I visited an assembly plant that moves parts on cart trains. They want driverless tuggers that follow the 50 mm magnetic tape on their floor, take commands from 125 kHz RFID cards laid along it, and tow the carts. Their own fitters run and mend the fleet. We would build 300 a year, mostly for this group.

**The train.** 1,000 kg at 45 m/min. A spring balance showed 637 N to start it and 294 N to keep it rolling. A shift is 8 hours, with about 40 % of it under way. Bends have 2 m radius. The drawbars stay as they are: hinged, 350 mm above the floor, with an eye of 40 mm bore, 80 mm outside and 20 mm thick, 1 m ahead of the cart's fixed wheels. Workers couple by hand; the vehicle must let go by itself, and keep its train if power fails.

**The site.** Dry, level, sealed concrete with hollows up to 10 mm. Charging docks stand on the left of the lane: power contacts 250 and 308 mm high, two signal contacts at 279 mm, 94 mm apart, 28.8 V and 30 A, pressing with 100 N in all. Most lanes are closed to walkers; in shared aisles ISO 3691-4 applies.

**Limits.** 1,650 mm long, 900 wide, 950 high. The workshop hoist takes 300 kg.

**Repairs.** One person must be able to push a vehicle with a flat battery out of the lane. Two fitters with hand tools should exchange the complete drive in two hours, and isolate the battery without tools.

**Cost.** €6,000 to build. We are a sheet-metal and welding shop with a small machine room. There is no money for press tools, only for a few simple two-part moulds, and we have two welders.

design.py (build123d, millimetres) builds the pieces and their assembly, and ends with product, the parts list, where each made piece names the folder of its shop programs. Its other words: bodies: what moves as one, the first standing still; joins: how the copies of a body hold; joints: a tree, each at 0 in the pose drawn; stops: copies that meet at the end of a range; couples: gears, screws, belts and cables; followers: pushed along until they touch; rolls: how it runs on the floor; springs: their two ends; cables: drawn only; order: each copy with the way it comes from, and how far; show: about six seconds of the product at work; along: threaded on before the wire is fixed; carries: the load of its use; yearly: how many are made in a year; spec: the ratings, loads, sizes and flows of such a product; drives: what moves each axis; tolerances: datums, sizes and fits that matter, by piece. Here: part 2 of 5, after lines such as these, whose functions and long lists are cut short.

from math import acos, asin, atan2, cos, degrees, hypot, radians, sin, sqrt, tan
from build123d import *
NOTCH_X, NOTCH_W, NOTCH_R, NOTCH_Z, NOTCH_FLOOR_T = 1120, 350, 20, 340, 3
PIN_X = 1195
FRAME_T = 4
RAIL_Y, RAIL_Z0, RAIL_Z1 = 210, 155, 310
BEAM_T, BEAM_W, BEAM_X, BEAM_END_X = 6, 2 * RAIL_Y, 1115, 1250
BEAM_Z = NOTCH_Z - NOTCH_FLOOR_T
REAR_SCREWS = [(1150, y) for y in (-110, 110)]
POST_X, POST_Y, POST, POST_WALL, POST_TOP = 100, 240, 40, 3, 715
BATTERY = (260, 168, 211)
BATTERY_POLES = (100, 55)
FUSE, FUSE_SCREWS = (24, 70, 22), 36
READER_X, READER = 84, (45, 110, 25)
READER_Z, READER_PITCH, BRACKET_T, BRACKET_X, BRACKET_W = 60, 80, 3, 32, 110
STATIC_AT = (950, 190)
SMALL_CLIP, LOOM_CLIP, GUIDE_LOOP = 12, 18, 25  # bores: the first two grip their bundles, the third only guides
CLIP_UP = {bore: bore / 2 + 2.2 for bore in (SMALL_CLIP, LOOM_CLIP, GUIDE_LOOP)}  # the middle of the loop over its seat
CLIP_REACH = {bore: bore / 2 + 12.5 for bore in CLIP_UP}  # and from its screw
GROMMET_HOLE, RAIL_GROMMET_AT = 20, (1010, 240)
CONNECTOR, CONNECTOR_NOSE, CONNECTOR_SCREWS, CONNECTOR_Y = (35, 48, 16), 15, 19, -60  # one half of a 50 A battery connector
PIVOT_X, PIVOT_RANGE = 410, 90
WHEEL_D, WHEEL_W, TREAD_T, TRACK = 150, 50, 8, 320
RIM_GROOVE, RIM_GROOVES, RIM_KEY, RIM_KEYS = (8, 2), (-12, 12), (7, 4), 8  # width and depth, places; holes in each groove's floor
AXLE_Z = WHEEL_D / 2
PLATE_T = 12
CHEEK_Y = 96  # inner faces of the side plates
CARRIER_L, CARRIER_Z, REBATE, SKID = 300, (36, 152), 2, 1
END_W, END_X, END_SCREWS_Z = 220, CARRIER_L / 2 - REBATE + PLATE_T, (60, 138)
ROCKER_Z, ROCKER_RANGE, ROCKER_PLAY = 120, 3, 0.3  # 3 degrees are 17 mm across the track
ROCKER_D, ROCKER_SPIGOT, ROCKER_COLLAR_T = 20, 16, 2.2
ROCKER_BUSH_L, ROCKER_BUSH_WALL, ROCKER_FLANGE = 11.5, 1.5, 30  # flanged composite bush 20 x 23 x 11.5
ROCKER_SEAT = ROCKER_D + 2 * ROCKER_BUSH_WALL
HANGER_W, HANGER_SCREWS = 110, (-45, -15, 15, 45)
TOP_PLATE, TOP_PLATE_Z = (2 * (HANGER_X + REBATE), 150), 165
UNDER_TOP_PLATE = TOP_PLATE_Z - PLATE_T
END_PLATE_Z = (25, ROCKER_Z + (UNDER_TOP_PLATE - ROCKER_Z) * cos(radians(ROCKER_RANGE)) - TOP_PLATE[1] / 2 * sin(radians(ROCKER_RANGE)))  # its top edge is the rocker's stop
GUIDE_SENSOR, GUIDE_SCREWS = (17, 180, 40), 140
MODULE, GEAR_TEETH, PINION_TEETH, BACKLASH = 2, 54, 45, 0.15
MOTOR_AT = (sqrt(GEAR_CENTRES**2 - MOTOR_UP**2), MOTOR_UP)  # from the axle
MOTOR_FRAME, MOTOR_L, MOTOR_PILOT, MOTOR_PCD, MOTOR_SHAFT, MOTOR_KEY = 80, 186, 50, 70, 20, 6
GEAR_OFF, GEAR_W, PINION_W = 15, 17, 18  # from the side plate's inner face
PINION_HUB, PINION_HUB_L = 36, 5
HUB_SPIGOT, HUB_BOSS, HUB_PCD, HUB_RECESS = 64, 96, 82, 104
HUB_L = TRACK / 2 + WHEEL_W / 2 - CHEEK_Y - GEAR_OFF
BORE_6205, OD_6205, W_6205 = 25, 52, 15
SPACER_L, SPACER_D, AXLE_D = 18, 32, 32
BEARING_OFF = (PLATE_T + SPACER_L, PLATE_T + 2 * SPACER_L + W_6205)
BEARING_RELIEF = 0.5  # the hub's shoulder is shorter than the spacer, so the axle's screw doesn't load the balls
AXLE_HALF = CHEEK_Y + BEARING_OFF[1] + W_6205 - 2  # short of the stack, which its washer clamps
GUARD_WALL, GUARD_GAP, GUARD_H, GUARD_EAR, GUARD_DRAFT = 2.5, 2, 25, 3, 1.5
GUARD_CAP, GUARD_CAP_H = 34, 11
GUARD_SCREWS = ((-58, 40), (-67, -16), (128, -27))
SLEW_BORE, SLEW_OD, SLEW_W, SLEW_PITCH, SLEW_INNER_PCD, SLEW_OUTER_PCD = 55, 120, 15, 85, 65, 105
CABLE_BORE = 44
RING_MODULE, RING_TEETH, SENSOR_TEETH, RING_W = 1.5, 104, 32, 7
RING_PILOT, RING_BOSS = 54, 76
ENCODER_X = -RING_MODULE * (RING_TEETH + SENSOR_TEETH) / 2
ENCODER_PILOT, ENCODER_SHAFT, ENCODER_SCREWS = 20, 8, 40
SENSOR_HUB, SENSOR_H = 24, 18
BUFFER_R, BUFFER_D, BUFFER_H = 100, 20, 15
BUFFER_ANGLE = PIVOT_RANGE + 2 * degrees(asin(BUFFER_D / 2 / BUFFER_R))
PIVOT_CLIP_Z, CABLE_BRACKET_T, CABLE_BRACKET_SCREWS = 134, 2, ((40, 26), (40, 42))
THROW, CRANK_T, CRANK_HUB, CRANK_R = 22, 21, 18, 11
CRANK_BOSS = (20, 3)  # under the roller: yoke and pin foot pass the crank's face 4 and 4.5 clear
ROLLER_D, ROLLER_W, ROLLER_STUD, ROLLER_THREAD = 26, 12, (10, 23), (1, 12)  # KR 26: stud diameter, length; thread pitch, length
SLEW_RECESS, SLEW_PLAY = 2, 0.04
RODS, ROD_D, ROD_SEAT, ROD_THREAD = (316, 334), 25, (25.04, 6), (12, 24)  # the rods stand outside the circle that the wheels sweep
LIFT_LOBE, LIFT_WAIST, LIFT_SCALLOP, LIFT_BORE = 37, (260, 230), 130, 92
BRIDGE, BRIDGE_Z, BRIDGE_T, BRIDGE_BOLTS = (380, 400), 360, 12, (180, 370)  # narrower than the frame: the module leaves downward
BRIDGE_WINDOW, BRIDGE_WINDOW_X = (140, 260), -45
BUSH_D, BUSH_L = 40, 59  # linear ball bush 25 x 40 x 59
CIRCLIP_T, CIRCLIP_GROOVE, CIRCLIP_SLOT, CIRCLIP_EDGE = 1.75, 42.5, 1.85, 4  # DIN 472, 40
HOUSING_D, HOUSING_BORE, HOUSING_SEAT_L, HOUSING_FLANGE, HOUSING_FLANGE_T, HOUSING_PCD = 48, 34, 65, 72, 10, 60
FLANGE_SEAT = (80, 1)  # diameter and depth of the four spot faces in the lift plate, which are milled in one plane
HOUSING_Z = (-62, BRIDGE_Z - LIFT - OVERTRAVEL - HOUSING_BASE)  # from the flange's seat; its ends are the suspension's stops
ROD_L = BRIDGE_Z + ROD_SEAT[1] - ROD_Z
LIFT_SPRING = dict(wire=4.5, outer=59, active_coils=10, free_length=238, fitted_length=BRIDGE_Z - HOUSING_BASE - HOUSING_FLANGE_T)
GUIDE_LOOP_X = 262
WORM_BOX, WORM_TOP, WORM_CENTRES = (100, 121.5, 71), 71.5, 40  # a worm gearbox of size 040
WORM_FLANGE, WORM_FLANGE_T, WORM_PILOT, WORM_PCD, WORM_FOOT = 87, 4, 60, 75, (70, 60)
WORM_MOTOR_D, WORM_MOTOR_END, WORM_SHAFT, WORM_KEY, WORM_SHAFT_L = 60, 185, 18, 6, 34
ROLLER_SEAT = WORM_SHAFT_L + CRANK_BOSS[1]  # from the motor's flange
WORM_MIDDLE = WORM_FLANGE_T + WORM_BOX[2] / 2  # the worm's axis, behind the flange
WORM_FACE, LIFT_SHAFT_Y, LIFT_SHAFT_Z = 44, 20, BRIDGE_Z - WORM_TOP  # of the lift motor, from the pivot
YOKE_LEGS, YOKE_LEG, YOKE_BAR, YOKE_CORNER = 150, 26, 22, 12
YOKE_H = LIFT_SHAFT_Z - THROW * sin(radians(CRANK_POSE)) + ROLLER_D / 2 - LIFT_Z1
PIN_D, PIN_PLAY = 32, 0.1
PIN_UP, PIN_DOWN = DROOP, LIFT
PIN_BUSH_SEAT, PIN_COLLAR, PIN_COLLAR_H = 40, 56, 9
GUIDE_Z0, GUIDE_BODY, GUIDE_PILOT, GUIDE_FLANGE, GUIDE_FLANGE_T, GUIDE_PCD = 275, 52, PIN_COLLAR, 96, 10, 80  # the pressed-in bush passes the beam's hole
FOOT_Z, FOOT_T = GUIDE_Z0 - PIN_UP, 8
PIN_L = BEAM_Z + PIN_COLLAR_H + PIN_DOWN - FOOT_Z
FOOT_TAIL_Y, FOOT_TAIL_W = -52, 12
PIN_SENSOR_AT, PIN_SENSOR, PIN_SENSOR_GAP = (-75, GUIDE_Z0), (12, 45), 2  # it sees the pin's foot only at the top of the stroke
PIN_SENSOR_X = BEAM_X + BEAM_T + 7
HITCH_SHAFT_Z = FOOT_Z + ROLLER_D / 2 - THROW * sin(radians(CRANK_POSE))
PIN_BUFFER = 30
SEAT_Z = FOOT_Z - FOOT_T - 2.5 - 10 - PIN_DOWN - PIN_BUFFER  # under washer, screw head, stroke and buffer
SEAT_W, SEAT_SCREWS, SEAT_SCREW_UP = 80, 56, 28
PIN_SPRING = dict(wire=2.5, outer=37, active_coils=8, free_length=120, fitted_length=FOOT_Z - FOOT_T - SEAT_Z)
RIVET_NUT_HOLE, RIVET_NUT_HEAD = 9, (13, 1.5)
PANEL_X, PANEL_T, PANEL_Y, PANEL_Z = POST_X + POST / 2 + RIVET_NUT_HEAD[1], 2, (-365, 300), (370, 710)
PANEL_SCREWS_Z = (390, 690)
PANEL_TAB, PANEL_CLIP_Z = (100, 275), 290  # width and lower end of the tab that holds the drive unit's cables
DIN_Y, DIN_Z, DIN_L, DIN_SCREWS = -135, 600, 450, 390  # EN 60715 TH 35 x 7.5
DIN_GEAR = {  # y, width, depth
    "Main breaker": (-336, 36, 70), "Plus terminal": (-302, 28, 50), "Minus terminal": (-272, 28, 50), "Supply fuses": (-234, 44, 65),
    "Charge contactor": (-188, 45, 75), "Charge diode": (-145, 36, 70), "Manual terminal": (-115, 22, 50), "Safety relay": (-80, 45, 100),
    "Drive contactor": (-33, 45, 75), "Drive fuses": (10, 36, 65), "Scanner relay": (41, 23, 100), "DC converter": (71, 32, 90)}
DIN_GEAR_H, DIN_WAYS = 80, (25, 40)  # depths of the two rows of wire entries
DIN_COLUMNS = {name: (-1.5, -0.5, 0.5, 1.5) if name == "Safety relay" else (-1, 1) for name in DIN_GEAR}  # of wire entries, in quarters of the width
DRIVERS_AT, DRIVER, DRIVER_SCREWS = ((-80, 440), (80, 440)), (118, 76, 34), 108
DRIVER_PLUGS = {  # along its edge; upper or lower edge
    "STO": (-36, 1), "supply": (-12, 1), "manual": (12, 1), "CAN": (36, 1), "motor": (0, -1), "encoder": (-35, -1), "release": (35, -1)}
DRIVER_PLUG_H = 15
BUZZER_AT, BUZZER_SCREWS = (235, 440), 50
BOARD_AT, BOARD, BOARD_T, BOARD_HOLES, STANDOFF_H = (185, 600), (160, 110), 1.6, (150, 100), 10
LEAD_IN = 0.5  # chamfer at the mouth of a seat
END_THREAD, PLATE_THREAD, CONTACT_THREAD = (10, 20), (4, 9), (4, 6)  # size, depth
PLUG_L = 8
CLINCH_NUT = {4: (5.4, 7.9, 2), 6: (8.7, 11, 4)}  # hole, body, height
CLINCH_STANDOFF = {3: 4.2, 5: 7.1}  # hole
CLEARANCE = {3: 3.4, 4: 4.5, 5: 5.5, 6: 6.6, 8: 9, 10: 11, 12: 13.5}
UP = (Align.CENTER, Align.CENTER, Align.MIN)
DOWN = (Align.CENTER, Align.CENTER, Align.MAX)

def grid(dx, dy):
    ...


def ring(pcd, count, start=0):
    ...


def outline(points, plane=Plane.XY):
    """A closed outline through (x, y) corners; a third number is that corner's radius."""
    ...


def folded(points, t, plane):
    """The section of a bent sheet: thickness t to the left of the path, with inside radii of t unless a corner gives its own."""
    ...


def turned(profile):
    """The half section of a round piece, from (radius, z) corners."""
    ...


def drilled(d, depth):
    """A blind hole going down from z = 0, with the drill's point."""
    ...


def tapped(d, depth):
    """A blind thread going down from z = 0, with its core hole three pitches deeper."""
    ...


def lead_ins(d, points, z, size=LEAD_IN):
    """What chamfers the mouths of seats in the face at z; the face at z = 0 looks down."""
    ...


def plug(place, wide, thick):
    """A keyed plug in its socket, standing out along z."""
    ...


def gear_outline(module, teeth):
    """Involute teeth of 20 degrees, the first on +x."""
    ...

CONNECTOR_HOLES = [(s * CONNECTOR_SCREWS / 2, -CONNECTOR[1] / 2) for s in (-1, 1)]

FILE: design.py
def make_hitch_beam():
    """The rear crossmember: its web carries the hitch motor, its shelf the pin guide."""
    reach, lip, pin = BEAM_END_X - BEAM_X, 55, PIN_X - BEAM_X
    with BuildPart() as beam:
        extrude(folded([(lip, BEAM_Z), (0, BEAM_Z, 8), (0, RAIL_Z0)], BEAM_T, Plane.XZ), BEAM_W / 2, both=True)
        extrude(outline([(lip, -BEAM_W / 2), (reach, -70, 20), (reach, 70, 20), (lip, BEAM_W / 2)], Plane.XY.offset(BEAM_Z)), BEAM_T, dir=(0, 0, -1))
        with BuildSketch(Plane.XY.offset(BEAM_Z)):
            with Locations((pin, 0)):
                Circle(GUIDE_PILOT / 2 + 0.25)
                with PolarLocations(GUIDE_PCD / 2, 4):
                    Circle(CLEARANCE[6] / 2)
            with Locations(*[(x - BEAM_X, y) for x, y in REAR_SCREWS]):
                Circle(6 / 2)  # M6
        extrude(amount=-BEAM_T, mode=Mode.SUBTRACT)
        with BuildSketch(Plane.YZ):
            with Locations((0, HITCH_SHAFT_Z)):
                Circle(WORM_PILOT / 2 + 0.25)
                with PolarLocations(WORM_PCD / 2, 4, 45):
                    Circle(CLEARANCE[6] / 2)
            with Locations(PIN_SENSOR_AT):
                Circle(PIN_SENSOR[0] / 2 + 0.25)
            with Locations((FOOT_TAIL_Y, FOOT_Z - FOOT_T / 2 + (PIN_UP - PIN_DOWN) / 2)):
                RectangleRounded(FOOT_TAIL_W + 1, 2 * THROW + FOOT_T + 10, 3)  # keeps the foot from turning
            with Locations(*[(s * SEAT_SCREWS / 2, SEAT_Z + SEAT_SCREW_UP) for s in (-1, 1)]):
                Circle(6 / 2)  # M6
        extrude(amount=BEAM_T, mode=Mode.SUBTRACT)
    return beam.part


def make_tower_post():
    with BuildPart() as post:
        with BuildSketch():
            RectangleRounded(POST, POST, 2 * POST_WALL)
            RectangleRounded(POST - 2 * POST_WALL, POST - 2 * POST_WALL, POST_WALL, mode=Mode.SUBTRACT)
        extrude(amount=POST_TOP - RAIL_Z1)
        with BuildSketch(Plane.YZ):
            with Locations(*[(0, z - RAIL_Z1) for z in PANEL_SCREWS_Z]):
                Circle(RIVET_NUT_HOLE / 2)
        extrude(amount=POST, mode=Mode.SUBTRACT)
    return post.part


def make_reader_bracket():
    """Aluminium, to keep steel away from the aerial."""
    knee, drop = 22, RAIL_Z0 - READER_Z
    with BuildPart() as bracket:
        extrude(folded([(READER_X - BRACKET_X + 22, BRACKET_T - drop), (knee, BRACKET_T - drop), (knee, 0), (-14, 0)], BRACKET_T, Plane.XZ), BRACKET_W / 2, both=True)
        with GridLocations(0, READER_PITCH, 1, 2):
            Hole(CLEARANCE[6] / 2)
            with Locations((READER_X - BRACKET_X, 0)):
                Hole(CLEARANCE[5] / 2)
    return bracket.part


DIN_SCREWS_AT = [(DIN_Y + s * DIN_SCREWS / 2, DIN_Z) for s in (-1, 1)]
DRIVER_SCREWS_AT = [(y + s * pitch / 2, z) for (y, z), pitch in zip((*DRIVERS_AT, BUZZER_AT), (DRIVER_SCREWS, DRIVER_SCREWS, BUZZER_SCREWS)) for s in (-1, 1)]


def make_control_plate():
    with BuildPart() as plate:
        with BuildSketch():
            with Locations((sum(PANEL_Y) / 2, sum(PANEL_Z) / 2)):
                RectangleRounded(PANEL_Y[1] - PANEL_Y[0], PANEL_Z[1] - PANEL_Z[0], 10)
            with Locations((0, PANEL_TAB[1])):
                RectangleRounded(PANEL_TAB[0], DIN_Z - PANEL_TAB[1], 10, align=(Align.CENTER, Align.MIN))
            with Locations((CLIP_REACH[LOOM_CLIP], PANEL_CLIP_Z)):
                Circle(CLINCH_NUT[6][0] / 2, mode=Mode.SUBTRACT)
            with Locations(*[(s * POST_Y, z) for s in (-1, 1) for z in PANEL_SCREWS_Z]):
                Circle(4.25, mode=Mode.SUBTRACT)
            with Locations(*DIN_SCREWS_AT, *DRIVER_SCREWS_AT):
                Circle(CLINCH_NUT[4][0] / 2, mode=Mode.SUBTRACT)
            with Locations(BOARD_AT):
                with GridLocations(*BOARD_HOLES, 2, 2):
                    Circle(CLINCH_STANDOFF[3] / 2, mode=Mode.SUBTRACT)
        extrude(amount=PANEL_T)
    return plate.part


def make_controller_board():
    with BuildPart() as board:
        with BuildSketch():
            Rectangle(*BOARD)
            with GridLocations(*BOARD_HOLES, 2, 2):
                Circle(1.6, mode=Mode.SUBTRACT)
        extrude(amount=BOARD_T)
    return board.part


# ================================================================ drive unit
MOTOR_SCREWS = [(MOTOR_AT[0] + x, MOTOR_AT[1] + y) for x, y in ring(MOTOR_PCD, 4, 45)]
SINK_6 = (11, 6.5)  # counterbore for M6
CLAMP_HOLES = grid(200, 110)  # hold the top plate down on the mill


def side_plate_outline(length):
    with BuildSketch() as sketch:
        add(guard_outline(GUARD_WALL + SKID))  # closes the back of the gear guard, and meets what lies on the floor before the guard does
        with Locations((0, CARRIER_Z[0] - AXLE_Z)):
            Rectangle(length, CARRIER_Z[1] - CARRIER_Z[0], align=(Align.CENTER, Align.MIN))
    return sketch.sketch


def make_side_plate():
    """About the axle; z = 0 is its inner face."""
    with BuildPart() as plate:
        extrude(side_plate_outline(CARRIER_L), PLATE_T, dir=(0, 0, 1))
        with Locations((0, 0, PLATE_T)):
            Hole(BORE_6205 / 2)
            with Locations(MOTOR_AT):
                Hole(MOTOR_PILOT / 2)
            with Locations(*MOTOR_SCREWS):
                CounterBoreHole(CLEARANCE[6] / 2, SINK_6[0] / 2, SINK_6[1])
            with Locations(*GUARD_SCREWS):
                Hole(4 / 2)  # M4
        with Locations(*[Pos(s * CARRIER_L / 2, z - AXLE_Z, PLATE_T / 2) * Rot(0, s * 90, 0) for s in (-1, 1) for z in END_SCREWS_Z]):
            add(tapped(6, 13), mode=Mode.SUBTRACT)
        add(lead_ins(BORE_6205, [(0, 0)], 0) + lead_ins(MOTOR_PILOT, [MOTOR_AT], 0), mode=Mode.SUBTRACT)
    return plate.part


def make_top_plate():
    with BuildPart() as plate:
        Box(*TOP_PLATE, PLATE_T, align=UP)
        Hole(RING_PILOT / 2)
        add(lead_ins(RING_PILOT, [(0, 0)], PLATE_T), mode=Mode.SUBTRACT)
        with PolarLocations(SLEW_INNER_PCD / 2, 8):
            Hole(CLEARANCE[5] / 2)
        with Locations((BUFFER_R, 0)):
            Hole(8 / 2)  # M8
        with Locations(*CABLE_BRACKET_SCREWS):
            Hole(4 / 2)  # M4
        with Locations(*CLAMP_HOLES):
            Hole(CLEARANCE[8] / 2)
        with Locations(*[Pos(s * TOP_PLATE[0] / 2, y, PLATE_T / 2) * Rot(0, s * 90, 0) for s in (-1, 1) for y in HANGER_SCREWS]):
            add(tapped(6, 13), mode=Mode.SUBTRACT)
    return plate.part


HANGER_LEDGE = UNDER_TOP_PLATE - ROCKER_Z
HANGER_SCREWS_AT = [(x, HANGER_LEDGE + PLATE_T / 2) for x in HANGER_SCREWS]


def make_rocker_hanger():
    """About the rocker's axis; z = 0 is its inner face."""
    half = [(ROCKER_D, -ROCKER_D, 12), (HANGER_W / 2, HANGER_LEDGE - 5), (HANGER_W / 2, HANGER_LEDGE + PLATE_T)]
    with BuildPart() as hanger:
        extrude(outline(half + [(-p[0], *p[1:]) for p in half[::-1]]), PLATE_T, dir=(0, 0, 1))
        with Locations((0, HANGER_LEDGE)):
            Box(HANGER_W, PLATE_T, REBATE, align=(Align.CENTER, Align.MIN, Align.MIN), mode=Mode.SUBTRACT)  # the top plate bears here
        Hole(ROCKER_SPIGOT / 2)
        add(lead_ins(ROCKER_SPIGOT, [(0, 0)], 0), mode=Mode.SUBTRACT)
        with Locations(*HANGER_SCREWS_AT):
            Hole(CLEARANCE[6] / 2)
    return hanger.part


ROCKER_R, ROCKER_SPIGOT_R = ROCKER_D / 2 - 0.02, ROCKER_SPIGOT / 2 + 0.015
ROCKER_TIP = -ROCKER_COLLAR_T - ROCKER_PLAY - ROCKER_BUSH_L - 1
ROCKER_JOURNAL = [(ROCKER_R - 1, ROCKER_TIP), (ROCKER_R, ROCKER_TIP + 1), (ROCKER_R, -ROCKER_COLLAR_T), (ROCKER_FLANGE / 2, -ROCKER_COLLAR_T)]
ROCKER_STUB = [(ROCKER_SPIGOT_R - 0.5, PLATE_T), (ROCKER_SPIGOT_R, PLATE_T - 1), (ROCKER_SPIGOT_R, 0), (ROCKER_FLANGE / 2, 0)]


def make_rocker_pin():
    """Pressed into its hanger; its collar takes the pull."""
    with BuildPart() as pin:
        revolve(turned([(0, ROCKER_TIP), *ROCKER_JOURNAL, *ROCKER_STUB[::-1], (0, PLATE_T)]), Axis.Z)
    return pin.part


GUIDE_SENSOR_Z = END_PLATE_Z[0] + GUIDE_SENSOR[2] / 2
END_SCREWS_AT = [(s * (CHEEK_Y + PLATE_T / 2), z) for s in (-1, 1) for z in END_SCREWS_Z]
GUIDE_SCREWS_AT = [(s * GUIDE_SCREWS / 2, GUIDE_SENSOR_Z) for s in (-1, 1)]
GLAND_HOLE = 14


def make_end_plate():
    """Joins the side plates and carries a rocker bush; z = 0 is its inner face."""
    with BuildPart() as plate:
        with BuildSketch():
            with Locations((0, sum(END_PLATE_Z) / 2)):
                RectangleRounded(END_W, END_PLATE_Z[1] - END_PLATE_Z[0], 4)
        extrude(amount=PLATE_T)
        with Locations(*[(s * (CHEEK_Y + PLATE_T), sum(END_PLATE_Z) / 2) for s in (-1, 1)]):
            Box(2 * PLATE_T, END_W, REBATE, align=UP, mode=Mode.SUBTRACT)  # for the side plates
        with Locations((0, ROCKER_Z)):
            Hole(ROCKER_SEAT / 2)
        add(lead_ins(ROCKER_SEAT, [(0, ROCKER_Z)], PLATE_T, ROCKER_BUSH_WALL), mode=Mode.SUBTRACT)
        with Locations(*END_SCREWS_AT):
            Hole(CLEARANCE[6] / 2)
        with Locations((0, GUIDE_SENSOR_Z)):
            Hole(GLAND_HOLE / 2)  # for the sensor's cable gland
        with Locations(*GUIDE_SCREWS_AT):
            Hole(CLEARANCE[4] / 2)
    return plate.part


def make_cable_bracket():
    """Hangs under the top plate, and holds the clip that grips the cables below the pivot's bore."""
    (x, y), web, reach, clip = CABLE_BRACKET_SCREWS[-1], CLIP_UP[LOOM_CLIP], CLIP_REACH[LOOM_CLIP], PIVOT_CLIP_Z - UNDER_TOP_PLATE
    with BuildPart() as bracket:
        extrude(folded([(y + 8, 0), (web, 0), (web, clip - 10)], CABLE_BRACKET_T, Plane.YZ.offset(x)), 10, both=True)
        with BuildSketch(Plane.XZ.offset(-web)):
            with Locations((reach, clip)):
                Rectangle(24, 20)
                Circle(CLINCH_NUT[6][0] / 2, mode=Mode.SUBTRACT)
        extrude(amount=-CABLE_BRACKET_T)
        with Locations(*CABLE_BRACKET_SCREWS):
            Hole(CLEARANCE[4] / 2)
    return bracket.part


AXLE_SEAT = BORE_6205 / 2 - 0.01
AXLE_PROFILE = [(AXLE_SEAT - 1, AXLE_HALF), (AXLE_SEAT, AXLE_HALF - 1), (AXLE_SEAT, CHEEK_Y), (AXLE_D / 2 - 0.5, CHEEK_Y), (AXLE_D / 2, CHEEK_Y - 0.5)]


def make_axle():
    with BuildPart() as axle:
        revolve(turned([(0, AXLE_HALF), *AXLE_PROFILE, *[(r, -z) for r, z in AXLE_PROFILE[::-1]], (0, -AXLE_HALF)]), Axis.Z)
        with Locations(Pos(0, 0, AXLE_HALF), Rot(180, 0, 0) * Pos(0, 0, AXLE_HALF)):
            add(tapped(*END_THREAD), mode=Mode.SUBTRACT)
    return axle.part


SPACER_BORE = BORE_6205 + 0.3


def make_axle_spacer():
    with BuildPart() as spacer:
        Cylinder(SPACER_D / 2, SPACER_L, align=UP)
        Hole(SPACER_BORE / 2)
        add(lead_ins(SPACER_BORE, [(0, 0)], 0) + lead_ins(SPACER_BORE, [(0, 0)], SPACER_L), mode=Mode.SUBTRACT)
    return spacer.part


AXLE_WASHER_T = 8


def make_axle_washer():
    """Thick enough to clamp the bearings' inner rings without dishing."""
    with BuildPart() as washer:
        Cylinder(SPACER_D / 2, AXLE_WASHER_T, align=UP)
        Hole(CLEARANCE[10] / 2)
    return washer.part


HUB_D = WHEEL_D - 2 * TREAD_T
HUB_RIM_Z = HUB_L - WHEEL_W
HUB_SEATS = (BEARING_OFF[0] + W_6205 - GEAR_OFF + BEARING_RELIEF, BEARING_OFF[1] - GEAR_OFF)
HUB_FLOOR = HUB_SEATS[1] + W_6205
HUB_SEAT_R = OD_6205 / 2 - 0.012  # the middle of 52 N7 for a 6205, whose outer ring turns under the load
HUB_SHOULDER_R, HUB_SPIGOT_R = 22.5, HUB_SPIGOT / 2 - 0.02
HUB_OUTSIDE = [(HUB_SPIGOT_R - 1, 0), (HUB_SPIGOT_R, 1), (HUB_SPIGOT_R, GEAR_W), (HUB_BOSS / 2, GEAR_W), (HUB_BOSS / 2, HUB_RIM_Z), (HUB_D / 2, HUB_RIM_Z)]
HUB_INNER_BORE = [(HUB_SEAT_R + 1, 0), (HUB_SEAT_R, 1), (HUB_SEAT_R, HUB_SEATS[0]), (HUB_SHOULDER_R, HUB_SEATS[0])]
HUB_OUTER_BORE = [(HUB_RECESS / 2, HUB_L), (HUB_RECESS / 2, HUB_FLOOR), (HUB_SEAT_R + 1, HUB_FLOOR), (HUB_SEAT_R, HUB_FLOOR - 1), (HUB_SEAT_R, HUB_SEATS[1]), (HUB_SHOULDER_R, HUB_SEATS[1])]
RIM_MIDDLE, RIM_FLOOR = HUB_L - WHEEL_W / 2, HUB_D / 2 - RIM_GROOVE[1]
RIM_KEYS_AT = [Rot(0, 0, 360 * (k + row / 2) / RIM_KEYS) * Pos(HUB_D / 2, 0, RIM_MIDDLE + z) * Rot(0, 90, 0) for row, z in enumerate(RIM_GROOVES) for k in range(RIM_KEYS)]


def make_wheel_hub():
    """The grooves in its rim hold the tread sideways, and the holes in them against turning."""
    with BuildPart() as hub:
        revolve(turned([*HUB_OUTSIDE, (HUB_D / 2, HUB_L), *HUB_OUTER_BORE, *HUB_INNER_BORE[::-1]]), Axis.Z)
        with BuildSketch(Plane.XZ):
            with Locations(*[(HUB_D / 2, RIM_MIDDLE + z) for z in RIM_GROOVES]):
                Rectangle(2 * RIM_GROOVE[1], RIM_GROOVE[0])
        revolve(axis=Axis.Z, mode=Mode.SUBTRACT)
        with Locations(*RIM_KEYS_AT):
            add(drilled(RIM_KEY[0], RIM_GROOVE[1] + RIM_KEY[1]), mode=Mode.SUBTRACT)
        with Locations(*[Pos(x, y, GEAR_W) * Rot(180, 0, 0) for x, y in ring(HUB_PCD, 6)]):
            add(tapped(6, 14), mode=Mode.SUBTRACT)
    return hub.part


def make_wheel_tread():
    """Polyurethane with a slight crown, moulded onto the hub's blasted and primed rim and into its grooves and holes."""
    r, crown, inside = WHEEL_D / 2, 0.6, RIM_FLOOR - RIM_KEY[1] - 3
    with BuildPart() as tread:
        revolve(turned([(inside, -WHEEL_W / 2), (r - crown, -WHEEL_W / 2, 3), (r, 0), (r - crown, WHEEL_W / 2, 3), (inside, WHEEL_W / 2)]), Axis.Z)
        with Locations((0, 0, -RIM_MIDDLE)):
            add(make_wheel_hub(), mode=Mode.SUBTRACT)
    return tread.part


def make_wheel_gear():
    with BuildPart() as gear:
        extrude(gear_outline(MODULE, GEAR_TEETH), GEAR_W, dir=(0, 0, 1))
        Hole(HUB_SPIGOT / 2)
        add(lead_ins(HUB_SPIGOT, [(0, 0)], GEAR_W), mode=Mode.SUBTRACT)
        with Locations(*[Pos(x, y) * Rot(180, 0, 0) for x, y in ring(HUB_PCD, 6)]):
            CounterBoreHole(CLEARANCE[6] / 2, SINK_6[0] / 2, SINK_6[1])
    return gear.part


def keyway_depth(bore, key):
    return bore / 2 + key / 2 - 0.2


def keyway(bore, key, length):
    """DIN 6885 keyway in a hub, toward +x."""
    return Solid.make_box(keyway_depth(bore, key), key, length, Plane((0, -key / 2, 0)))


PINION_L = PINION_HUB_L + PINION_W


def make_pinion():
    with BuildPart() as pinion:
        with BuildSketch(Plane.XY.offset(PINION_HUB_L)):
            add(gear_outline(MODULE, PINION_TEETH))
        extrude(amount=PINION_W, dir=(0, 0, 1))
        Cylinder(PINION_HUB / 2, PINION_HUB_L, align=UP)
        Hole(MOTOR_SHAFT / 2)
        add(lead_ins(MOTOR_SHAFT, [(0, 0)], 0), mode=Mode.SUBTRACT)
        add(keyway(MOTOR_SHAFT, MOTOR_KEY, PINION_L), mode=Mode.SUBTRACT)
    return pinion.part


def two_circles(big, small, at):
    """The outline round a circle at the origin and a smaller one beside it."""
    way, lean = atan2(at[1], at[0]), acos((big - small) / hypot(*at))
    (x0, y0), (x1, y1) = [(cos(way + s * lean), sin(way + s * lean)) for s in (-1, 1)]
    with BuildSketch() as sketch:
        Circle(big)
        with Locations(at):
            Circle(small)
        Polygon((big * x0, big * y0), (at[0] + small * x0, at[1] + small * y0), (at[0] + small * x1, at[1] + small * y1), (big * x1, big * y1), align=None)
    return sketch.sketch


def guard_outline(grow):
    return two_circles(*[MODULE * (teeth / 2 + 1) + GUARD_GAP + grow for teeth in (GEAR_TEETH, PINION_TEETH)], MOTOR_AT)


def guard_body():
    with BuildPart() as body:
        extrude(guard_outline(GUARD_WALL), GUARD_H, taper=GUARD_DRAFT)
        with BuildSketch():
            with Locations(*GUARD_SCREWS):
                Circle(12)
        extrude(amount=GUARD_EAR)
        with BuildSketch(Plane.XY.offset(GUARD_H)):
            with Locations(MOTOR_AT):
                Circle(GUARD_CAP / 2)  # over the pinion's screw
        extrude(amount=GUARD_CAP_H, taper=GUARD_DRAFT)
    return body.part


def guard_hollow():
    with BuildPart() as hollow:
        extrude(guard_outline(0), GUARD_H - GUARD_WALL, taper=GUARD_DRAFT)
        with BuildSketch(Plane.XY.offset(GUARD_H)):
            Circle(MODULE * (GEAR_TEETH / 2 + 1) + 0.5)  # the wheel's gear goes in here
        extrude(amount=-GUARD_WALL)
        with BuildSketch(Plane.XY.offset(GUARD_H - GUARD_WALL)):
            with Locations(MOTOR_AT):
                Circle(GUARD_CAP / 2 - GUARD_WALL)
        extrude(amount=GUARD_CAP_H, taper=GUARD_DRAFT)
        with Locations(*GUARD_SCREWS):
            Cylinder(2.5, GUARD_EAR, align=UP)
    return hollow.part


def make_gear_guard():
    with BuildPart() as guard:
        add(guard_body())
        add(guard_hollow(), mode=Mode.SUBTRACT)
    return guard.part


RING_TIP = RING_MODULE * (RING_TEETH / 2 + 1)

RING_UPPER = [(SLEW_BORE / 2 - 0.52, RING_W + 6), (SLEW_BORE / 2 - 0.02, RING_W + 5.5), (SLEW_BORE / 2 - 0.02, RING_W + 1), (RING_BOSS / 2, RING_W + 1), (RING_BOSS / 2, RING_W), (RING_TIP, RING_W)]
RING_LOWER = [(RING_PILOT / 2 - 0.52, -PLATE_T), (RING_PILOT / 2 - 0.02, 0.5 - PLATE_T), (RING_PILOT / 2 - 0.02, 0), (RING_TIP, 0)]
RING_BORE = [(CABLE_BORE / 2 + 1.5, RING_W + 6), (CABLE_BORE / 2, RING_W + 4.5), (CABLE_BORE / 2, 1.5 - PLATE_T), (CABLE_BORE / 2 + 1.5, -PLATE_T)]


def make_pivot_gear():
    """Centres the bearing on the top plate, leads the cables through, and turns the encoder."""
    with BuildPart() as gear:
        revolve(turned([*RING_UPPER[:-1], (RING_BOSS / 2, 0), *RING_LOWER[-2::-1], *RING_BORE[::-1]]), Axis.Z)
        with BuildSketch():
            add(gear_outline(RING_MODULE, RING_TEETH))
            Circle(RING_BOSS / 2, mode=Mode.SUBTRACT)
        extrude(amount=RING_W, dir=(0, 0, 1))
        with PolarLocations(SLEW_INNER_PCD / 2, 8):
            Hole(CLEARANCE[5] / 2)
    return gear.part


SENSOR_SCREW_Z = (RING_W + SENSOR_H) / 2


def make_sensor_gear():
    with BuildPart() as gear:
        extrude(gear_outline(RING_MODULE, SENSOR_TEETH), RING_W, dir=(0, 0, 1))
        Cylinder(SENSOR_HUB / 2, SENSOR_H, align=UP)
        Hole(ENCODER_SHAFT / 2)
        add(lead_ins(ENCODER_SHAFT, [(0, 0)], SENSOR_H), mode=Mode.SUBTRACT)
        with Locations(Pos(0, 0, SENSOR_SCREW_Z) * Rot(0, 90, 0)):
            Cylinder(4 / 2, SENSOR_HUB, align=UP, mode=Mode.SUBTRACT)  # M4
    return gear.part


# ================================================================ suspension and lift
BUFFERS_AT = [(BUFFER_R * cos(radians(a)), BUFFER_R * sin(radians(a))) for a in (-BUFFER_ANGLE, BUFFER_ANGLE)]
ENCODER_SCREWS_AT = [(ENCODER_X + x, y) for x, y in grid(ENCODER_SCREWS, ENCODER_SCREWS)]
YOKE_SCREWS_AT = [(0, s * YOKE_LEGS / 2) for s in (-1, 1)]
HOUSING_HOLE, HOUSING_SCREW_HOLE = HOUSING_D + 1, 5.8  # the housings go onto their rods first; the plate is screwed on where they stand, with 0.4 to spare each way
LIFT_CLAMP_HOLES = grid(210, 230)  # hold the lift plate down on the mill
HOUSING_SCREWS_AT = [(x + dx, y + dy) for x, y in grid(*RODS) for dx, dy in ring(HOUSING_PCD, 4, 45)]


def make_lift_plate():
    with BuildPart() as plate:
        with BuildSketch():
            RectangleRounded(*[span + 2 * LIFT_LOBE for span in RODS], LIFT_LOBE)
            with GridLocations(LIFT_WAIST[0] + 2 * LIFT_SCALLOP, 0, 2, 1):
                Circle(LIFT_SCALLOP, mode=Mode.SUBTRACT)
            with GridLocations(0, LIFT_WAIST[1] + 2 * LIFT_SCALLOP, 1, 2):
                Circle(LIFT_SCALLOP, mode=Mode.SUBTRACT)
        extrude(amount=PLATE_T)
        Hole(LIFT_BORE / 2)
        Cylinder((SLEW_OD + SLEW_PLAY) / 2, SLEW_RECESS, align=UP, mode=Mode.SUBTRACT)
        with PolarLocations(SLEW_OUTER_PCD / 2, 8):
            Hole(5 / 2)  # M5
        with Locations(*[(x, y, PLATE_T) for x, y in grid(*RODS)]):
            CounterBoreHole(HOUSING_HOLE / 2, FLANGE_SEAT[0] / 2, FLANGE_SEAT[1])
        add(lead_ins(HOUSING_HOLE, grid(*RODS), PLATE_T - FLANGE_SEAT[1]), mode=Mode.SUBTRACT)
        with Locations(*HOUSING_SCREWS_AT):
            Hole(HOUSING_SCREW_HOLE / 2)
        with Locations(*YOKE_SCREWS_AT, *LIFT_CLAMP_HOLES):
            Hole(CLEARANCE[8] / 2)
        with Locations(*BUFFERS_AT):
            Hole(8 / 2)  # M8
        with Locations((ENCODER_X, 0)):
            Hole(ENCODER_PILOT / 2)
        with Locations(*ENCODER_SCREWS_AT):
            Hole(4 / 2)  # M4
        add(lead_ins(SLEW_OD + SLEW_PLAY, [(0, 0)], 0) + lead_ins(ENCODER_PILOT, [(ENCODER_X, 0)], PLATE_T), mode=Mode.SUBTRACT)
    return plate.part


ROD_CHAMFER = 1


def make_guide_rod():
    """Hardened and ground shaft, h6; it hangs from the bridge."""
    with BuildPart() as rod:
        Cylinder(ROD_D / 2, ROD_L, align=UP)
        chamfer(rod.edges().filter_by(GeomType.CIRCLE), ROD_CHAMFER)
        with Locations(Pos(0, 0, ROD_L), Rot(180, 0, 0)):
            add(tapped(*ROD_THREAD), mode=Mode.SUBTRACT)
    return rod.part


def housing_end(k):
    """The outside, the seat and the circlip's groove at the lower (0) or upper (1) end of a bush housing, each from that end inward."""
    z, inward, flange = HOUSING_Z[k], 1 - 2 * k, k * HOUSING_FLANGE_T
    outside = [(HOUSING_D / 2 - LEAD_IN, z), (HOUSING_D / 2, z + inward * LEAD_IN), (HOUSING_D / 2, flange), (HOUSING_FLANGE / 2, flange)]
    seat = [(BUSH_D / 2 + LEAD_IN, z), (BUSH_D / 2, z + inward * LEAD_IN), (BUSH_D / 2, z + inward * HOUSING_SEAT_L), (HOUSING_BORE / 2, z + inward * HOUSING_SEAT_L)]
    return outside, seat, (z + inward * CIRCLIP_EDGE, z + inward * (CIRCLIP_EDGE + CIRCLIP_SLOT))


def make_bush_housing():
    """Holds two ball bushes far apart, and guides the spring that stands on its flange."""
    (low, low_seat, low_groove), (high, high_seat, high_groove) = housing_end(0), housing_end(1)
    with BuildPart() as housing:
        revolve(turned([*low, *high[::-1], *high_seat, *low_seat[::-1]]), Axis.Z)
        with Locations(*[(0, 0, sum(groove) / 2) for groove in (low_groove, high_groove)]):
            Cylinder(CIRCLIP_GROOVE / 2, CIRCLIP_SLOT, mode=Mode.SUBTRACT)
        with PolarLocations(HOUSING_PCD / 2, 4, 45):
            Hole(5 / 2)  # M5
    return housing.part


def coil(spring):
    with BuildPart() as tube:
        Cylinder(spring["outer"] / 2, spring["fitted_length"], align=UP)
        Hole(spring["outer"] / 2 - spring["wire"])
    return tube.part


def make_suspension_spring():
    return coil(LIFT_SPRING)


LIFT_MOTOR_SCREWS_AT = [(WORM_FACE + WORM_MIDDLE + x, LIFT_SHAFT_Y + y) for y, x in grid(*WORM_FOOT)]
GUIDE_LOOP_AT = (GUIDE_LOOP_X - PIVOT_X, CLIP_REACH[GUIDE_LOOP])
BRIDGE_HOLE = 11  # takes up the welded frame's scatter


def make_bridge():
    with BuildPart() as bridge:
        with BuildSketch():
            RectangleRounded(*BRIDGE, 30)
            with Locations((BRIDGE_WINDOW_X, 0)):
                RectangleRounded(*BRIDGE_WINDOW, 30, mode=Mode.SUBTRACT)
        extrude(amount=BRIDGE_T)
        with Locations(*[Pos(x, y) * Rot(180, 0, 0) for x, y in grid(*RODS)]):
            CounterBoreHole(CLEARANCE[12] / 2, ROD_SEAT[0] / 2, ROD_SEAT[1])
        add(lead_ins(ROD_SEAT[0], grid(*RODS), 0), mode=Mode.SUBTRACT)
        with GridLocations(*BRIDGE_BOLTS, 2, 2):
            Hole(BRIDGE_HOLE / 2)
        with Locations(*LIFT_MOTOR_SCREWS_AT):
            Hole(CLEARANCE[6] / 2)
        with Locations(GUIDE_LOOP_AT):
            Hole(6 / 2)  # M6
    return bridge.part


YOKE_CLAMP_HOLES = [(y, 50) for _, y in YOKE_SCREWS_AT]  # hold it down on the mill


def yoke_outline(stock=0):
    """The yoke's face; with stock on the feet and the inside, its blank."""
    out, inside = (YOKE_LEGS + YOKE_LEG) / 2, (YOKE_LEGS - YOKE_LEG) / 2 - stock
    half = [(inside, YOKE_H - stock, YOKE_CORNER - stock), (inside, -stock), (out, -stock), (out, YOKE_H + YOKE_BAR, 25)]
    return outline(half + [(-p[0], *p[1:]) for p in half[::-1]])


def make_yoke():
    """Its feet and the roller's track are milled square to its faces."""
    with BuildPart() as yoke:
        extrude(yoke_outline(), PLATE_T, dir=(0, 0, 1))
        with Locations(*YOKE_CLAMP_HOLES):
            Hole(CLEARANCE[8] / 2)
        with Locations(*[Pos(y, 0, PLATE_T / 2) * Rot(90, 0, 0) for _, y in YOKE_SCREWS_AT]):
            add(tapped(8, 16), mode=Mode.SUBTRACT)
    return yoke.part


def make_crank():
    with BuildPart() as crank:
        with BuildSketch():
            with Locations((-CRANK_HUB, 0)):
                RectangleRounded(CRANK_HUB + THROW + CRANK_R, 2 * CRANK_HUB, CRANK_R, align=(Align.MIN, Align.CENTER))
        extrude(amount=CRANK_T)
        with Locations((THROW, 0, CRANK_T)):
            Cylinder(CRANK_BOSS[0] / 2, CRANK_BOSS[1], align=UP)
        Hole(WORM_SHAFT / 2)
        add(lead_ins(WORM_SHAFT, [(0, 0)], 0), mode=Mode.SUBTRACT)
        add(keyway(WORM_SHAFT, WORM_KEY, CRANK_T), rotation=(0, 0, 180), mode=Mode.SUBTRACT)
        with Locations((THROW, 0)):
            Hole(ROLLER_STUD[0] / 2)  # plain for the shank of the roller's stud, then M10 x 1
        with Locations(Pos(0, 0, CRANK_T / 2) * Rot(-90, 0, 0)):
            Cylinder(5 / 2, CRANK_HUB, align=UP, mode=Mode.SUBTRACT)  # M5
    return crank.part


# ================================================================ hitch
PIN_R = (PIN_D - PIN_PLAY) / 2
PIN_PROFILE = [(PIN_R - 3, PIN_L), (PIN_R, PIN_L - 4), (PIN_R, 1), (PIN_R - 1, 0)]


def make_tow_pin():
    with BuildPart() as pin:
        revolve(turned([(0, PIN_L), *PIN_PROFILE, (0, 0)]), Axis.Z)
        with Locations(Rot(180, 0, 0)):
            add(tapped(*END_THREAD), mode=Mode.SUBTRACT)
    return pin.part


GUIDE_L = BEAM_Z - GUIDE_Z0
GUIDE_UPPER = [(GUIDE_PILOT / 2 - 0.5, 0), (GUIDE_PILOT / 2, -0.5), (GUIDE_PILOT / 2, -BEAM_T), (GUIDE_FLANGE / 2, -BEAM_T)]
GUIDE_LOWER = [(GUIDE_BODY / 2 - 1, -GUIDE_L), (GUIDE_BODY / 2, 1 - GUIDE_L), (GUIDE_BODY / 2, -BEAM_T - GUIDE_FLANGE_T), (GUIDE_FLANGE / 2, -BEAM_T - GUIDE_FLANGE_T)]
GUIDE_BORE = [(PIN_BUSH_SEAT / 2 + 0.5, 0), (PIN_BUSH_SEAT / 2, -0.5), (PIN_BUSH_SEAT / 2, -GUIDE_L)]


def make_pin_guide():
    with BuildPart() as guide:
        revolve(turned([*GUIDE_UPPER, *GUIDE_LOWER[::-1], *GUIDE_BORE[::-1]]), Axis.Z)
        with PolarLocations(GUIDE_PCD / 2, 4):
            Hole(6 / 2)  # M6
    return guide.part


PIN_BUSH_R = PIN_BUSH_SEAT / 2 + 0.02
PIN_BUSH_OUTSIDE = [(PIN_BUSH_R - 0.5, 1 - GUIDE_L), (PIN_BUSH_R, 2.5 - GUIDE_L), (PIN_BUSH_R, 0), (PIN_COLLAR / 2, 0)]
PIN_BUSH_TOP = [(PIN_D / 2 + 2, PIN_COLLAR_H), (PIN_COLLAR / 2, NOTCH_FLOOR_T)]
PIN_BUSH_BORE = [(PIN_D / 2 + 0.5, 1 - GUIDE_L), (PIN_D / 2, 1.5 - GUIDE_L), (PIN_D / 2, PIN_COLLAR_H - 0.5), (PIN_D / 2 + 0.5, PIN_COLLAR_H)]


def make_pin_bush():
    """The drawbar's eye rides up its collar, whose ramp begins at the notch floor."""
    with BuildPart() as bush:
        revolve(turned([*PIN_BUSH_OUTSIDE, *PIN_BUSH_TOP[::-1], *PIN_BUSH_BORE[::-1]]), Axis.Z)
    return bush.part


def make_pin_foot():
    """The crank's roller presses on it; its tail runs in a slot of the hitch beam, and its wing passes the pin sensor."""
    web, track, y0, y1 = BEAM_X - PIN_X, BEAM_X - PIN_X + ROLLER_SEAT + 1.5, FOOT_TAIL_Y - FOOT_TAIL_W / 2, FOOT_TAIL_Y + FOOT_TAIL_W / 2
    wing, tip = PIN_SENSOR_X + PIN_SENSOR_GAP - PIN_X, PIN_SENSOR_AT[0] - 10
    with BuildPart() as foot:
        extrude(outline([(web, y0), (wing, y0, 3), (wing, tip, 3), (wing + 15, tip, 6), (22, -22, 10), (22, 30, 10), (track, 30, 3), (track, y1, 4), (web, y1)]), FOOT_T, dir=(0, 0, -1))
        Hole(10.5 / 2)
    return foot.part


def make_pin_spring():
    return coil(PIN_SPRING)


def make_spring_seat():
    back = BEAM_X + BEAM_T - PIN_X
    with BuildPart() as seat:
        extrude(folded([(back, SEAT_SCREW_UP + 12), (back, -FRAME_T), (24, -FRAME_T)], FRAME_T, Plane.XZ), SEAT_W / 2, both=True)
        Hole(CLEARANCE[8] / 2)
        with BuildSketch(Plane.YZ.offset(back)):
            with Locations(*[(s * SEAT_SCREWS / 2, SEAT_SCREW_UP) for s in (-1, 1)]):
                Circle(CLEARANCE[6] / 2)
        extrude(amount=FRAME_T, mode=Mode.SUBTRACT)
    return seat.part


# ================================================================ bought motors, bearings and electrics
MOTOR_LEADS = [(-MOTOR_FRAME / 2 - 3 - PLUG_L, 0, -CHEEK_Y + z) for z in (-7, 7)]  # power and brake; encoder
MOTOR_COLLAR = GEAR_OFF + GEAR_W - PINION_L
MOTOR_SHAFT_L = GEAR_OFF + GEAR_W - 0.5
KEY_L = 18


def make_drive_motor():
    """Gearbox, motor, brake and encoder in line; its flange seats on z = 0."""
    with BuildPart() as motor:
        Cylinder(MOTOR_FRAME / 2, 66, align=DOWN)
        with BuildSketch(Plane.XY.offset(-66)):
            RectangleRounded(MOTOR_FRAME, MOTOR_FRAME, 10)
        extrude(amount=-68)
        Cylinder(38, MOTOR_L - 18, align=DOWN)  # brake
        Cylinder(26, MOTOR_L, align=DOWN)  # encoder
        Cylinder(MOTOR_PILOT / 2 - 0.01, 4, align=UP)
        chamfer(motor.edges().sort_by(Axis.Z)[-1], 0.6)
        with Locations((-MOTOR_FRAME / 2, 0, -CHEEK_Y)):
            Box(6, 26, 36)  # terminal box
        add([plug(Pos(at) * Rot(0, -90, 0) * Pos(0, 0, -PLUG_L), 12, 16) for at in MOTOR_LEADS])
        with Locations((0, 0, 4)):
            Cylinder(12.55, 34, align=DOWN, mode=Mode.SUBTRACT)
        with PolarLocations(MOTOR_PCD / 2, 4, 45):
            Cylinder(6 / 2, 14, align=DOWN, mode=Mode.SUBTRACT)
    return motor.part


def key_outline(key, length, z, x):
    with BuildSketch(Plane((x, 0, z), (0, 0, 1), (1, 0, 0))) as sketch:
        SlotOverall(length, key)
    return sketch.sketch


def make_drive_shaft():
    with BuildPart() as shaft:
        r = MOTOR_SHAFT / 2 - 0.005
        revolve(turned([(0, -29.9), (12.5, -29.9), (12.5, MOTOR_COLLAR), (r, MOTOR_COLLAR), (r, MOTOR_SHAFT_L - 0.5), (r - 0.5, MOTOR_SHAFT_L), (0, MOTOR_SHAFT_L)]), Axis.Z)
        extrude(key_outline(MOTOR_KEY, KEY_L, MOTOR_COLLAR + PINION_L / 2, MOTOR_SHAFT / 2 - 3.5), MOTOR_KEY, mode=Mode.SUBTRACT)
        with Locations((0, 0, MOTOR_SHAFT_L)):
            Cylinder(8 / 2, 19, align=DOWN, mode=Mode.SUBTRACT)
    return shaft.part


def make_key(key, length):
    with BuildPart() as bar:
        with BuildSketch():
            SlotOverall(length, key)
        extrude(amount=key)
    return bar.part


WORM_LEAD = (135, WORM_CENTRES - WORM_MOTOR_D / 2 - PLUG_L, -WORM_MIDDLE)
WORM_COLLAR = WORM_SHAFT_L - CRANK_T
WORM_SCREWS = ring(WORM_PCD, 4, 45)
WORM_FOOT_SCREWS = [(x, WORM_TOP, z - WORM_MIDDLE) for x, z in grid(*WORM_FOOT)]


def make_worm_motor():
    """Its flange seats on z = 0 and its foot at +y. The worm's free end is a hexagon, for turning it by hand."""
    with BuildPart() as motor:
        Cylinder(WORM_FLANGE / 2, WORM_FLANGE_T, align=DOWN)
        with BuildSketch(Plane.XY.offset(-WORM_FLANGE_T)):
            with Locations((0, WORM_TOP)):
                RectangleRounded(*WORM_BOX[:2], 6, align=(Align.CENTER, Align.MAX))
        extrude(amount=-WORM_BOX[2])
        with BuildSketch(Plane.YZ):
            with Locations((WORM_CENTRES, -WORM_MIDDLE)):
                Circle(WORM_MOTOR_D / 2)  # motor and planetary first stage
        extrude(amount=WORM_MOTOR_END)
        with BuildSketch(Plane.YZ):
            with Locations((WORM_CENTRES, -WORM_MIDDLE)):
                RegularPolygon(8 / 2, 6, major_radius=False)
        extrude(amount=-WORM_BOX[0] / 2 - 12)
        with Locations(Pos(WORM_LEAD) * Rot(-90, 0, 0) * Pos(0, 0, PLUG_L)):
            Box(26, 20, 6, align=UP)  # socket
        add(plug(Pos(WORM_LEAD) * Rot(-90, 0, 0), 18, 12))
        Cylinder(WORM_PILOT / 2 - 0.02, 3, align=UP)
        with Locations((0, 0, 3)):
            Cylinder(11.05, 33, align=DOWN, mode=Mode.SUBTRACT)
        with Locations(*WORM_SCREWS, *[Pos(at) * Rot(-90, 0, 0) for at in WORM_FOOT_SCREWS]):
            Cylinder(6 / 2, 14, align=DOWN, mode=Mode.SUBTRACT)
    return motor.part


def make_worm_shaft():
    with BuildPart() as shaft:
        r = WORM_SHAFT / 2 - 0.005
        revolve(turned([(0, -29.9), (11, -29.9), (11, WORM_COLLAR), (r, WORM_COLLAR), (r, WORM_SHAFT_L - 0.5), (r - 0.5, WORM_SHAFT_L), (0, WORM_SHAFT_L)]), Axis.Z)
        extrude(key_outline(WORM_KEY, KEY_L, WORM_COLLAR + CRANK_T / 2, WORM_SHAFT / 2 - 3.5), WORM_KEY, mode=Mode.SUBTRACT)
    return shaft.part


def make_roller_stud():
    with BuildPart() as stud:
        r, long, top = ROLLER_STUD[0] / 2, ROLLER_STUD[1], ROLLER_W + 1.2
        revolve(turned([(0, -long), (r, -long), (r, 0), (9, 0), (9, 0.5), (7, 0.5), (7, top - 0.5), (9, top - 0.5), (9, top), (0, top)]), Axis.Z)
        with BuildSketch(Plane.XY.offset(top)):
            RegularPolygon(2.5, 6, major_radius=False)
        extrude(amount=-4, mode=Mode.SUBTRACT)
    return stud.part


def make_cam_roller():
    with BuildPart() as roller:
        with Locations((0, 0, 0.6)):
            Cylinder(ROLLER_D / 2, ROLLER_W, align=UP)
        Hole(7.03)
    return roller.part


def make_bearing_ring(bore, outside):
    with BuildPart() as race:
        Cylinder(outside / 2, W_6205, align=UP)
        Hole(bore / 2)
    return race.part


def make_guide_bush():
    with BuildPart() as bush:
        Cylinder(BUSH_D / 2, BUSH_L, align=UP)
        chamfer(bush.edges().filter_by(GeomType.CIRCLE), 0.8)
        with Locations((0, 0, 0), (0, 0, BUSH_L)):
            Cylinder(17, 2.4, mode=Mode.SUBTRACT)  # the end seals lie a little inside the sleeve
        Hole(ROD_D / 2 + 0.02)
    return bush.part


def make_circlip():
    r = CIRCLIP_GROOVE / 2
    with BuildPart() as clip:
        with BuildSketch():
            Circle(r)
            with Locations((0, -0.8)):
                Circle(r - 3.1, mode=Mode.SUBTRACT)
            with Locations((0, 3.5 - r)):
                Rectangle(17, 7)  # lugs
            Circle(r, mode=Mode.INTERSECT)
            Rectangle(7, CIRCLIP_GROOVE, align=(Align.CENTER, Align.MAX), mode=Mode.SUBTRACT)
            with Locations((-6, 4.3 - r), (6, 4.3 - r)):
                Circle(1.25, mode=Mode.SUBTRACT)  # for the pliers
        extrude(amount=CIRCLIP_T)
    return clip.part


def make_rocker_bush():
    """Its flange seats on z = 0."""
    with BuildPart() as bush:
        Cylinder(ROCKER_SEAT / 2, ROCKER_BUSH_L - ROCKER_BUSH_WALL, align=DOWN)
        Cylinder(ROCKER_FLANGE / 2, ROCKER_BUSH_WALL, align=UP)
        Hole(ROCKER_D / 2)
        fillet(bush.edges().filter_by(GeomType.CIRCLE).group_by(Axis.Z)[-1].sort_by(SortBy.RADIUS)[0], 1.3)
    return bush.part


def slew_ring(side, rim):
    """One ring of the crossed roller bearing; the V is the rollers' track."""
    r, v, mid = SLEW_PITCH / 2 + side * 0.05, 4.2, SLEW_W / 2
    return turned([(r, 0), (rim, 0), (rim, SLEW_W), (r, SLEW_W), (r, mid + v), (r + v, mid), (r, mid - v)])


def make_slew_outer_ring():
    with BuildPart() as race:
        revolve(slew_ring(1, SLEW_OD / 2), Axis.Z)
        with Locations(*[Pos(x, y) * Rot(180, 0, 0) for x, y in ring(SLEW_OUTER_PCD, 8)]):
            CounterBoreHole(CLEARANCE[5] / 2, 9.5 / 2, 5.4)
    return race.part


def make_slew_inner_ring():
    with BuildPart() as race:
        revolve(slew_ring(-1, SLEW_BORE / 2), Axis.Z)
        with PolarLocations(SLEW_INNER_PCD / 2, 8):
            Hole(5 / 2)
    return race.part


ENCODER_FLANGE_T, ENCODER_LEAD = 4, (-24, 0, 32)


def make_encoder():
    with BuildPart() as encoder:
        with BuildSketch():
            RectangleRounded(ENCODER_SCREWS + 10, ENCODER_SCREWS + 10, 5)
        extrude(amount=ENCODER_FLANGE_T)
        Cylinder(19, 44, align=UP)
        Cylinder(ENCODER_PILOT / 2 - 0.02, 8, align=DOWN)
        with Locations(Pos(ENCODER_LEAD) * Rot(0, 90, 0)):
            Cylinder(5, 8, align=UP)
        with Locations((0, 0, -8)):
            Cylinder(ENCODER_SHAFT / 2 + 0.03, 28, align=UP, mode=Mode.SUBTRACT)
        with GridLocations(ENCODER_SCREWS, ENCODER_SCREWS, 2, 2):
            Hole(CLEARANCE[4] / 2)
    return encoder.part


def make_encoder_shaft():
    with BuildPart() as shaft:
        with Locations((0, 0, 19.9)):
            Cylinder(ENCODER_SHAFT / 2 - 0.01, 50, align=DOWN)
        with Locations((ENCODER_SHAFT / 2 - 0.5, 0, -14)):
            Box(2, ENCODER_SHAFT, 20, align=(Align.MIN, Align.CENTER, Align.MAX), mode=Mode.SUBTRACT)  # flat
    return shaft.part


def make_pin_buffer():
    with BuildPart() as buffer:
        Cylinder(PIN_BUFFER / 2, PIN_BUFFER, align=UP)
        Cylinder(8 / 2, 20, align=DOWN)
    return buffer.part


def make_guide_sensor():
    """Seats on z = 0; its cable leaves by a gland through the plate."""
    with BuildPart() as sensor:
        Box(GUIDE_SENSOR[1], GUIDE_SENSOR[2], GUIDE_SENSOR[0], align=UP)
        Cylinder(6, PLATE_T + 6, align=DOWN)
        with GridLocations(GUIDE_SCREWS, 0, 2, 1):
            Cylinder(4 / 2, 10, align=UP, mode=Mode.SUBTRACT)
    return sensor.part


def make_pin_sensor():
    """An M12 x 1 barrel; its face is at z = 0."""
    with BuildPart() as sensor:
        Cylinder(PIN_SENSOR[0] / 2, PIN_SENSOR[1], align=DOWN)
        Cylinder(4, PIN_SENSOR[1] + PLUG_L, align=DOWN)  # cable boot
    return sensor.part


def make_rfid_reader():
    with BuildPart() as reader:
        with BuildSketch():
            RectangleRounded(*READER[:2], 6)
        extrude(amount=-READER[2])
        add(plug(Pos(READER[0] / 2, 0, -READER[2] / 2) * Rot(0, 90, 0), 12, 12))
        with GridLocations(0, READER_PITCH, 1, 2):
            Cylinder(5 / 2, 15, align=DOWN, mode=Mode.SUBTRACT)
    return reader.part


POLE_H = 6
POLES = [(s * BATTERY_POLES[0], -BATTERY_POLES[1], BATTERY[2] + POLE_H) for s in (-1, 1)]  # plus, minus


def make_battery():
    with BuildPart() as battery:
        with BuildSketch():
            RectangleRounded(*BATTERY[:2], 6)
        extrude(amount=BATTERY[2])
        with Locations(*POLES):
            Cylinder(8, POLE_H, align=DOWN)
            Cylinder(6 / 2, 14, align=DOWN, mode=Mode.SUBTRACT)
    return battery.part


LUG_T, LUG_L, LUG_BARREL = 1, 24, 4


def make_cable_lug(stud):
    with BuildPart() as lug:
        with BuildSketch():
            Circle(stud)
            Rectangle(LUG_L, 6, align=(Align.MIN, Align.CENTER))
        extrude(amount=LUG_T)
        with Locations(Pos(LUG_L, 0, LUG_BARREL + 0.3) * Rot(0, -90, 0)):
            Cylinder(LUG_BARREL, 12, align=UP)
        Hole(stud / 2 + 0.2)
    return lug.part


def make_pole_cap():
    """Pushed over a pole, its lug and its screw; it stands on the battery's lid."""
    with BuildPart() as cap:
        Cylinder(10, 17, align=UP)
        Box(LUG_L, 13, 17, align=(Align.MIN, Align.CENTER, Align.MIN))
        Cylinder(7.8, 15, align=UP, mode=Mode.SUBTRACT)
        Box(LUG_L, 9, 15, align=(Align.MIN, Align.CENTER, Align.MIN), mode=Mode.SUBTRACT)
    return cap.part


def make_battery_connector():
    """One of two like halves; the other is turned over onto its nose, which ends at y = 0."""
    with BuildPart() as half:
        Box(*CONNECTOR, align=(Align.CENTER, Align.MAX, Align.MIN))
        with Locations((0, 0, CONNECTOR[2] / 2)):
            Box(CONNECTOR[0], CONNECTOR_NOSE, CONNECTOR[2], align=(Align.CENTER, Align.MAX, Align.MIN), mode=Mode.SUBTRACT)
        with Locations(*CONNECTOR_HOLES):
            Hole(1.8)
    return half.part


FUSE_EAR = 4


def make_fuse_holder():
    with BuildPart() as holder:
        with BuildSketch():
            SlotOverall(FUSE_SCREWS + 12, 12)
        extrude(amount=FUSE_EAR)
        with BuildSketch():
            RectangleRounded(*FUSE[:2], 4)
        extrude(amount=FUSE[2])
        with GridLocations(FUSE_SCREWS, 0, 2, 1):
            Hole(CLEARANCE[4] / 2)
    return holder.part


def make_din_rail():
    with BuildPart() as rail:
        half = [(13.5, 0), (13.5, 6.5), (17.5, 6.5), (17.5, 7.5), (12.5, 7.5), (12.5, 1)]
        extrude(outline(half + [(-y, z) for y, z in half[::-1]], Plane.YZ), DIN_L / 2, both=True)
        with GridLocations(DIN_SCREWS, 0, 2, 1):
            Hole(CLEARANCE[4] / 2)
    return rail.part


def make_din_gear(name):
    """A module on the DIN rail, with two rows of wire entries above and two below."""
    _, width, depth = DIN_GEAR[name]
    with BuildPart() as module:
        with Locations((0, 0, 3)):
            Box(width, DIN_GEAR_H, 44, align=UP)
            Box(width, 45, depth - 3, align=UP)
        half = [(14, 0), (14, 6.5), (17.5, 6.5), (17.5, 7.5)]
        extrude(outline(half + [(-y, z) for y, z in half[::-1]], Plane.YZ), width, both=True, mode=Mode.SUBTRACT)
        with Locations(*[(x * width / 4, y * DIN_GEAR_H / 2, z) for x in DIN_COLUMNS[name] for y in (-1, 1) for z in DIN_WAYS]):
            Box(8, 2, 8, mode=Mode.SUBTRACT)
    return module.part


def make_motor_driver():
    with BuildPart() as driver:
        Box(*DRIVER[:2], 3, align=UP)
        Box(DRIVER_SCREWS - 12, *DRIVER[1:], align=UP)
        with Locations((0, 0, DRIVER[2])):
            with GridLocations(10, 0, 9, 1):
                Box(4, DRIVER[1], 6, align=DOWN, mode=Mode.SUBTRACT)  # fins
        with GridLocations(DRIVER_SCREWS, 0, 2, 1):
            Hole(CLEARANCE[4] / 2)
        add([plug(Pos(x, side * DRIVER[1] / 2, DRIVER_PLUG_H) * Rot(-side * 90, 0, 0), 18, 12) for x, side in DRIVER_PLUGS.values()])
    return driver.part


def make_buzzer():
    with BuildPart() as buzzer:
        with BuildSketch():
            SlotOverall(BUZZER_SCREWS + 12, 12)
        extrude(amount=3)
        Cylinder(20, 16, align=UP)
        with Locations((0, 0, 16)):
            Cylinder(3, 4, align=DOWN, mode=Mode.SUBTRACT)
        with GridLocations(BUZZER_SCREWS, 0, 2, 1):
            Hole(CLEARANCE[4] / 2)
    return buzzer.part


def make_static_strap():
    with BuildPart() as strap:
        with Locations((0, 12)):
            Box(20, STATIC_AT[1] + 12, 3, align=(Align.CENTER, Align.MAX, Align.MIN))
        Hole(CLEARANCE[6] / 2)
    return strap.part


def make_cable_clip(bore):
    with BuildPart() as clip:
        with Locations((0, -7)):
            Box(15, CLIP_REACH[bore] + 7, 2, align=(Align.CENTER, Align.MIN, Align.MIN))
        with Locations(Pos(0, CLIP_REACH[bore], CLIP_UP[bore]) * Rot(0, 90, 0)):
            Cylinder(bore / 2 + 2, 15)
            Cylinder(bore / 2, 15, mode=Mode.SUBTRACT)
        Hole(CLEARANCE[6] / 2)
    return clip.part


TIED_R = 2.5  # the guide sensor's cable
TIED_X, TIED_Y = -AXLE_D / 2 - TIED_R, -24


def make_cable_tie():
    """Drawn round the axle and one cable."""
    with BuildPart() as tie:
        with BuildSketch():
            for grow, mode in ((1.3, Mode.ADD), (0, Mode.SUBTRACT)):
                add(two_circles(AXLE_D / 2 + grow, TIED_R + grow, (TIED_X, 0)), mode=mode)
            with Locations((AXLE_D / 2 + 0.5, 0)):
                Rectangle(5, 8, align=(Align.MIN, Align.CENTER))  # head
        extrude(amount=4.8 / 2, both=True)
    return tie.part


def make_grommet(panel, hole=GROMMET_HOLE, bore=15, flange=25):
    inside, groove, rim, lip = bore / 2, hole / 2, flange / 2, 0.4 * panel
    with BuildPart() as grommet:
        revolve(turned([(inside, panel), (rim, panel, lip), (rim, 0, lip), (groove, 0), (groove, -panel), (rim, -panel, lip), (rim, -2 * panel, lip), (inside, -2 * panel)]), Axis.Z)
    return grommet.part


# ================================================================ fasteners
CAP_HEADS = {3: (5.5, 2.5), 4: (7, 3), 5: (8.5, 4), 6: (10, 5), 8: (13, 6), 10: (16, 8), 12: (18, 10)}  # head, key


def shank(d, length):
    return turned([(0, 0), (d / 2, 0), (d / 2, 0.5 - length), (d / 2 - 0.5, -length), (0, -length)])


def make_cap_screw(d, length):
    head, key = CAP_HEADS[d]
    with BuildPart() as screw:
        revolve(shank(d, length), Axis.Z)
        Cylinder(head / 2, d, align=UP)
        with BuildSketch(Plane.XY.offset(d)):
            RegularPolygon(key / 2, 6, major_radius=False)
        extrude(amount=-0.55 * d, mode=Mode.SUBTRACT)
    return screw.part
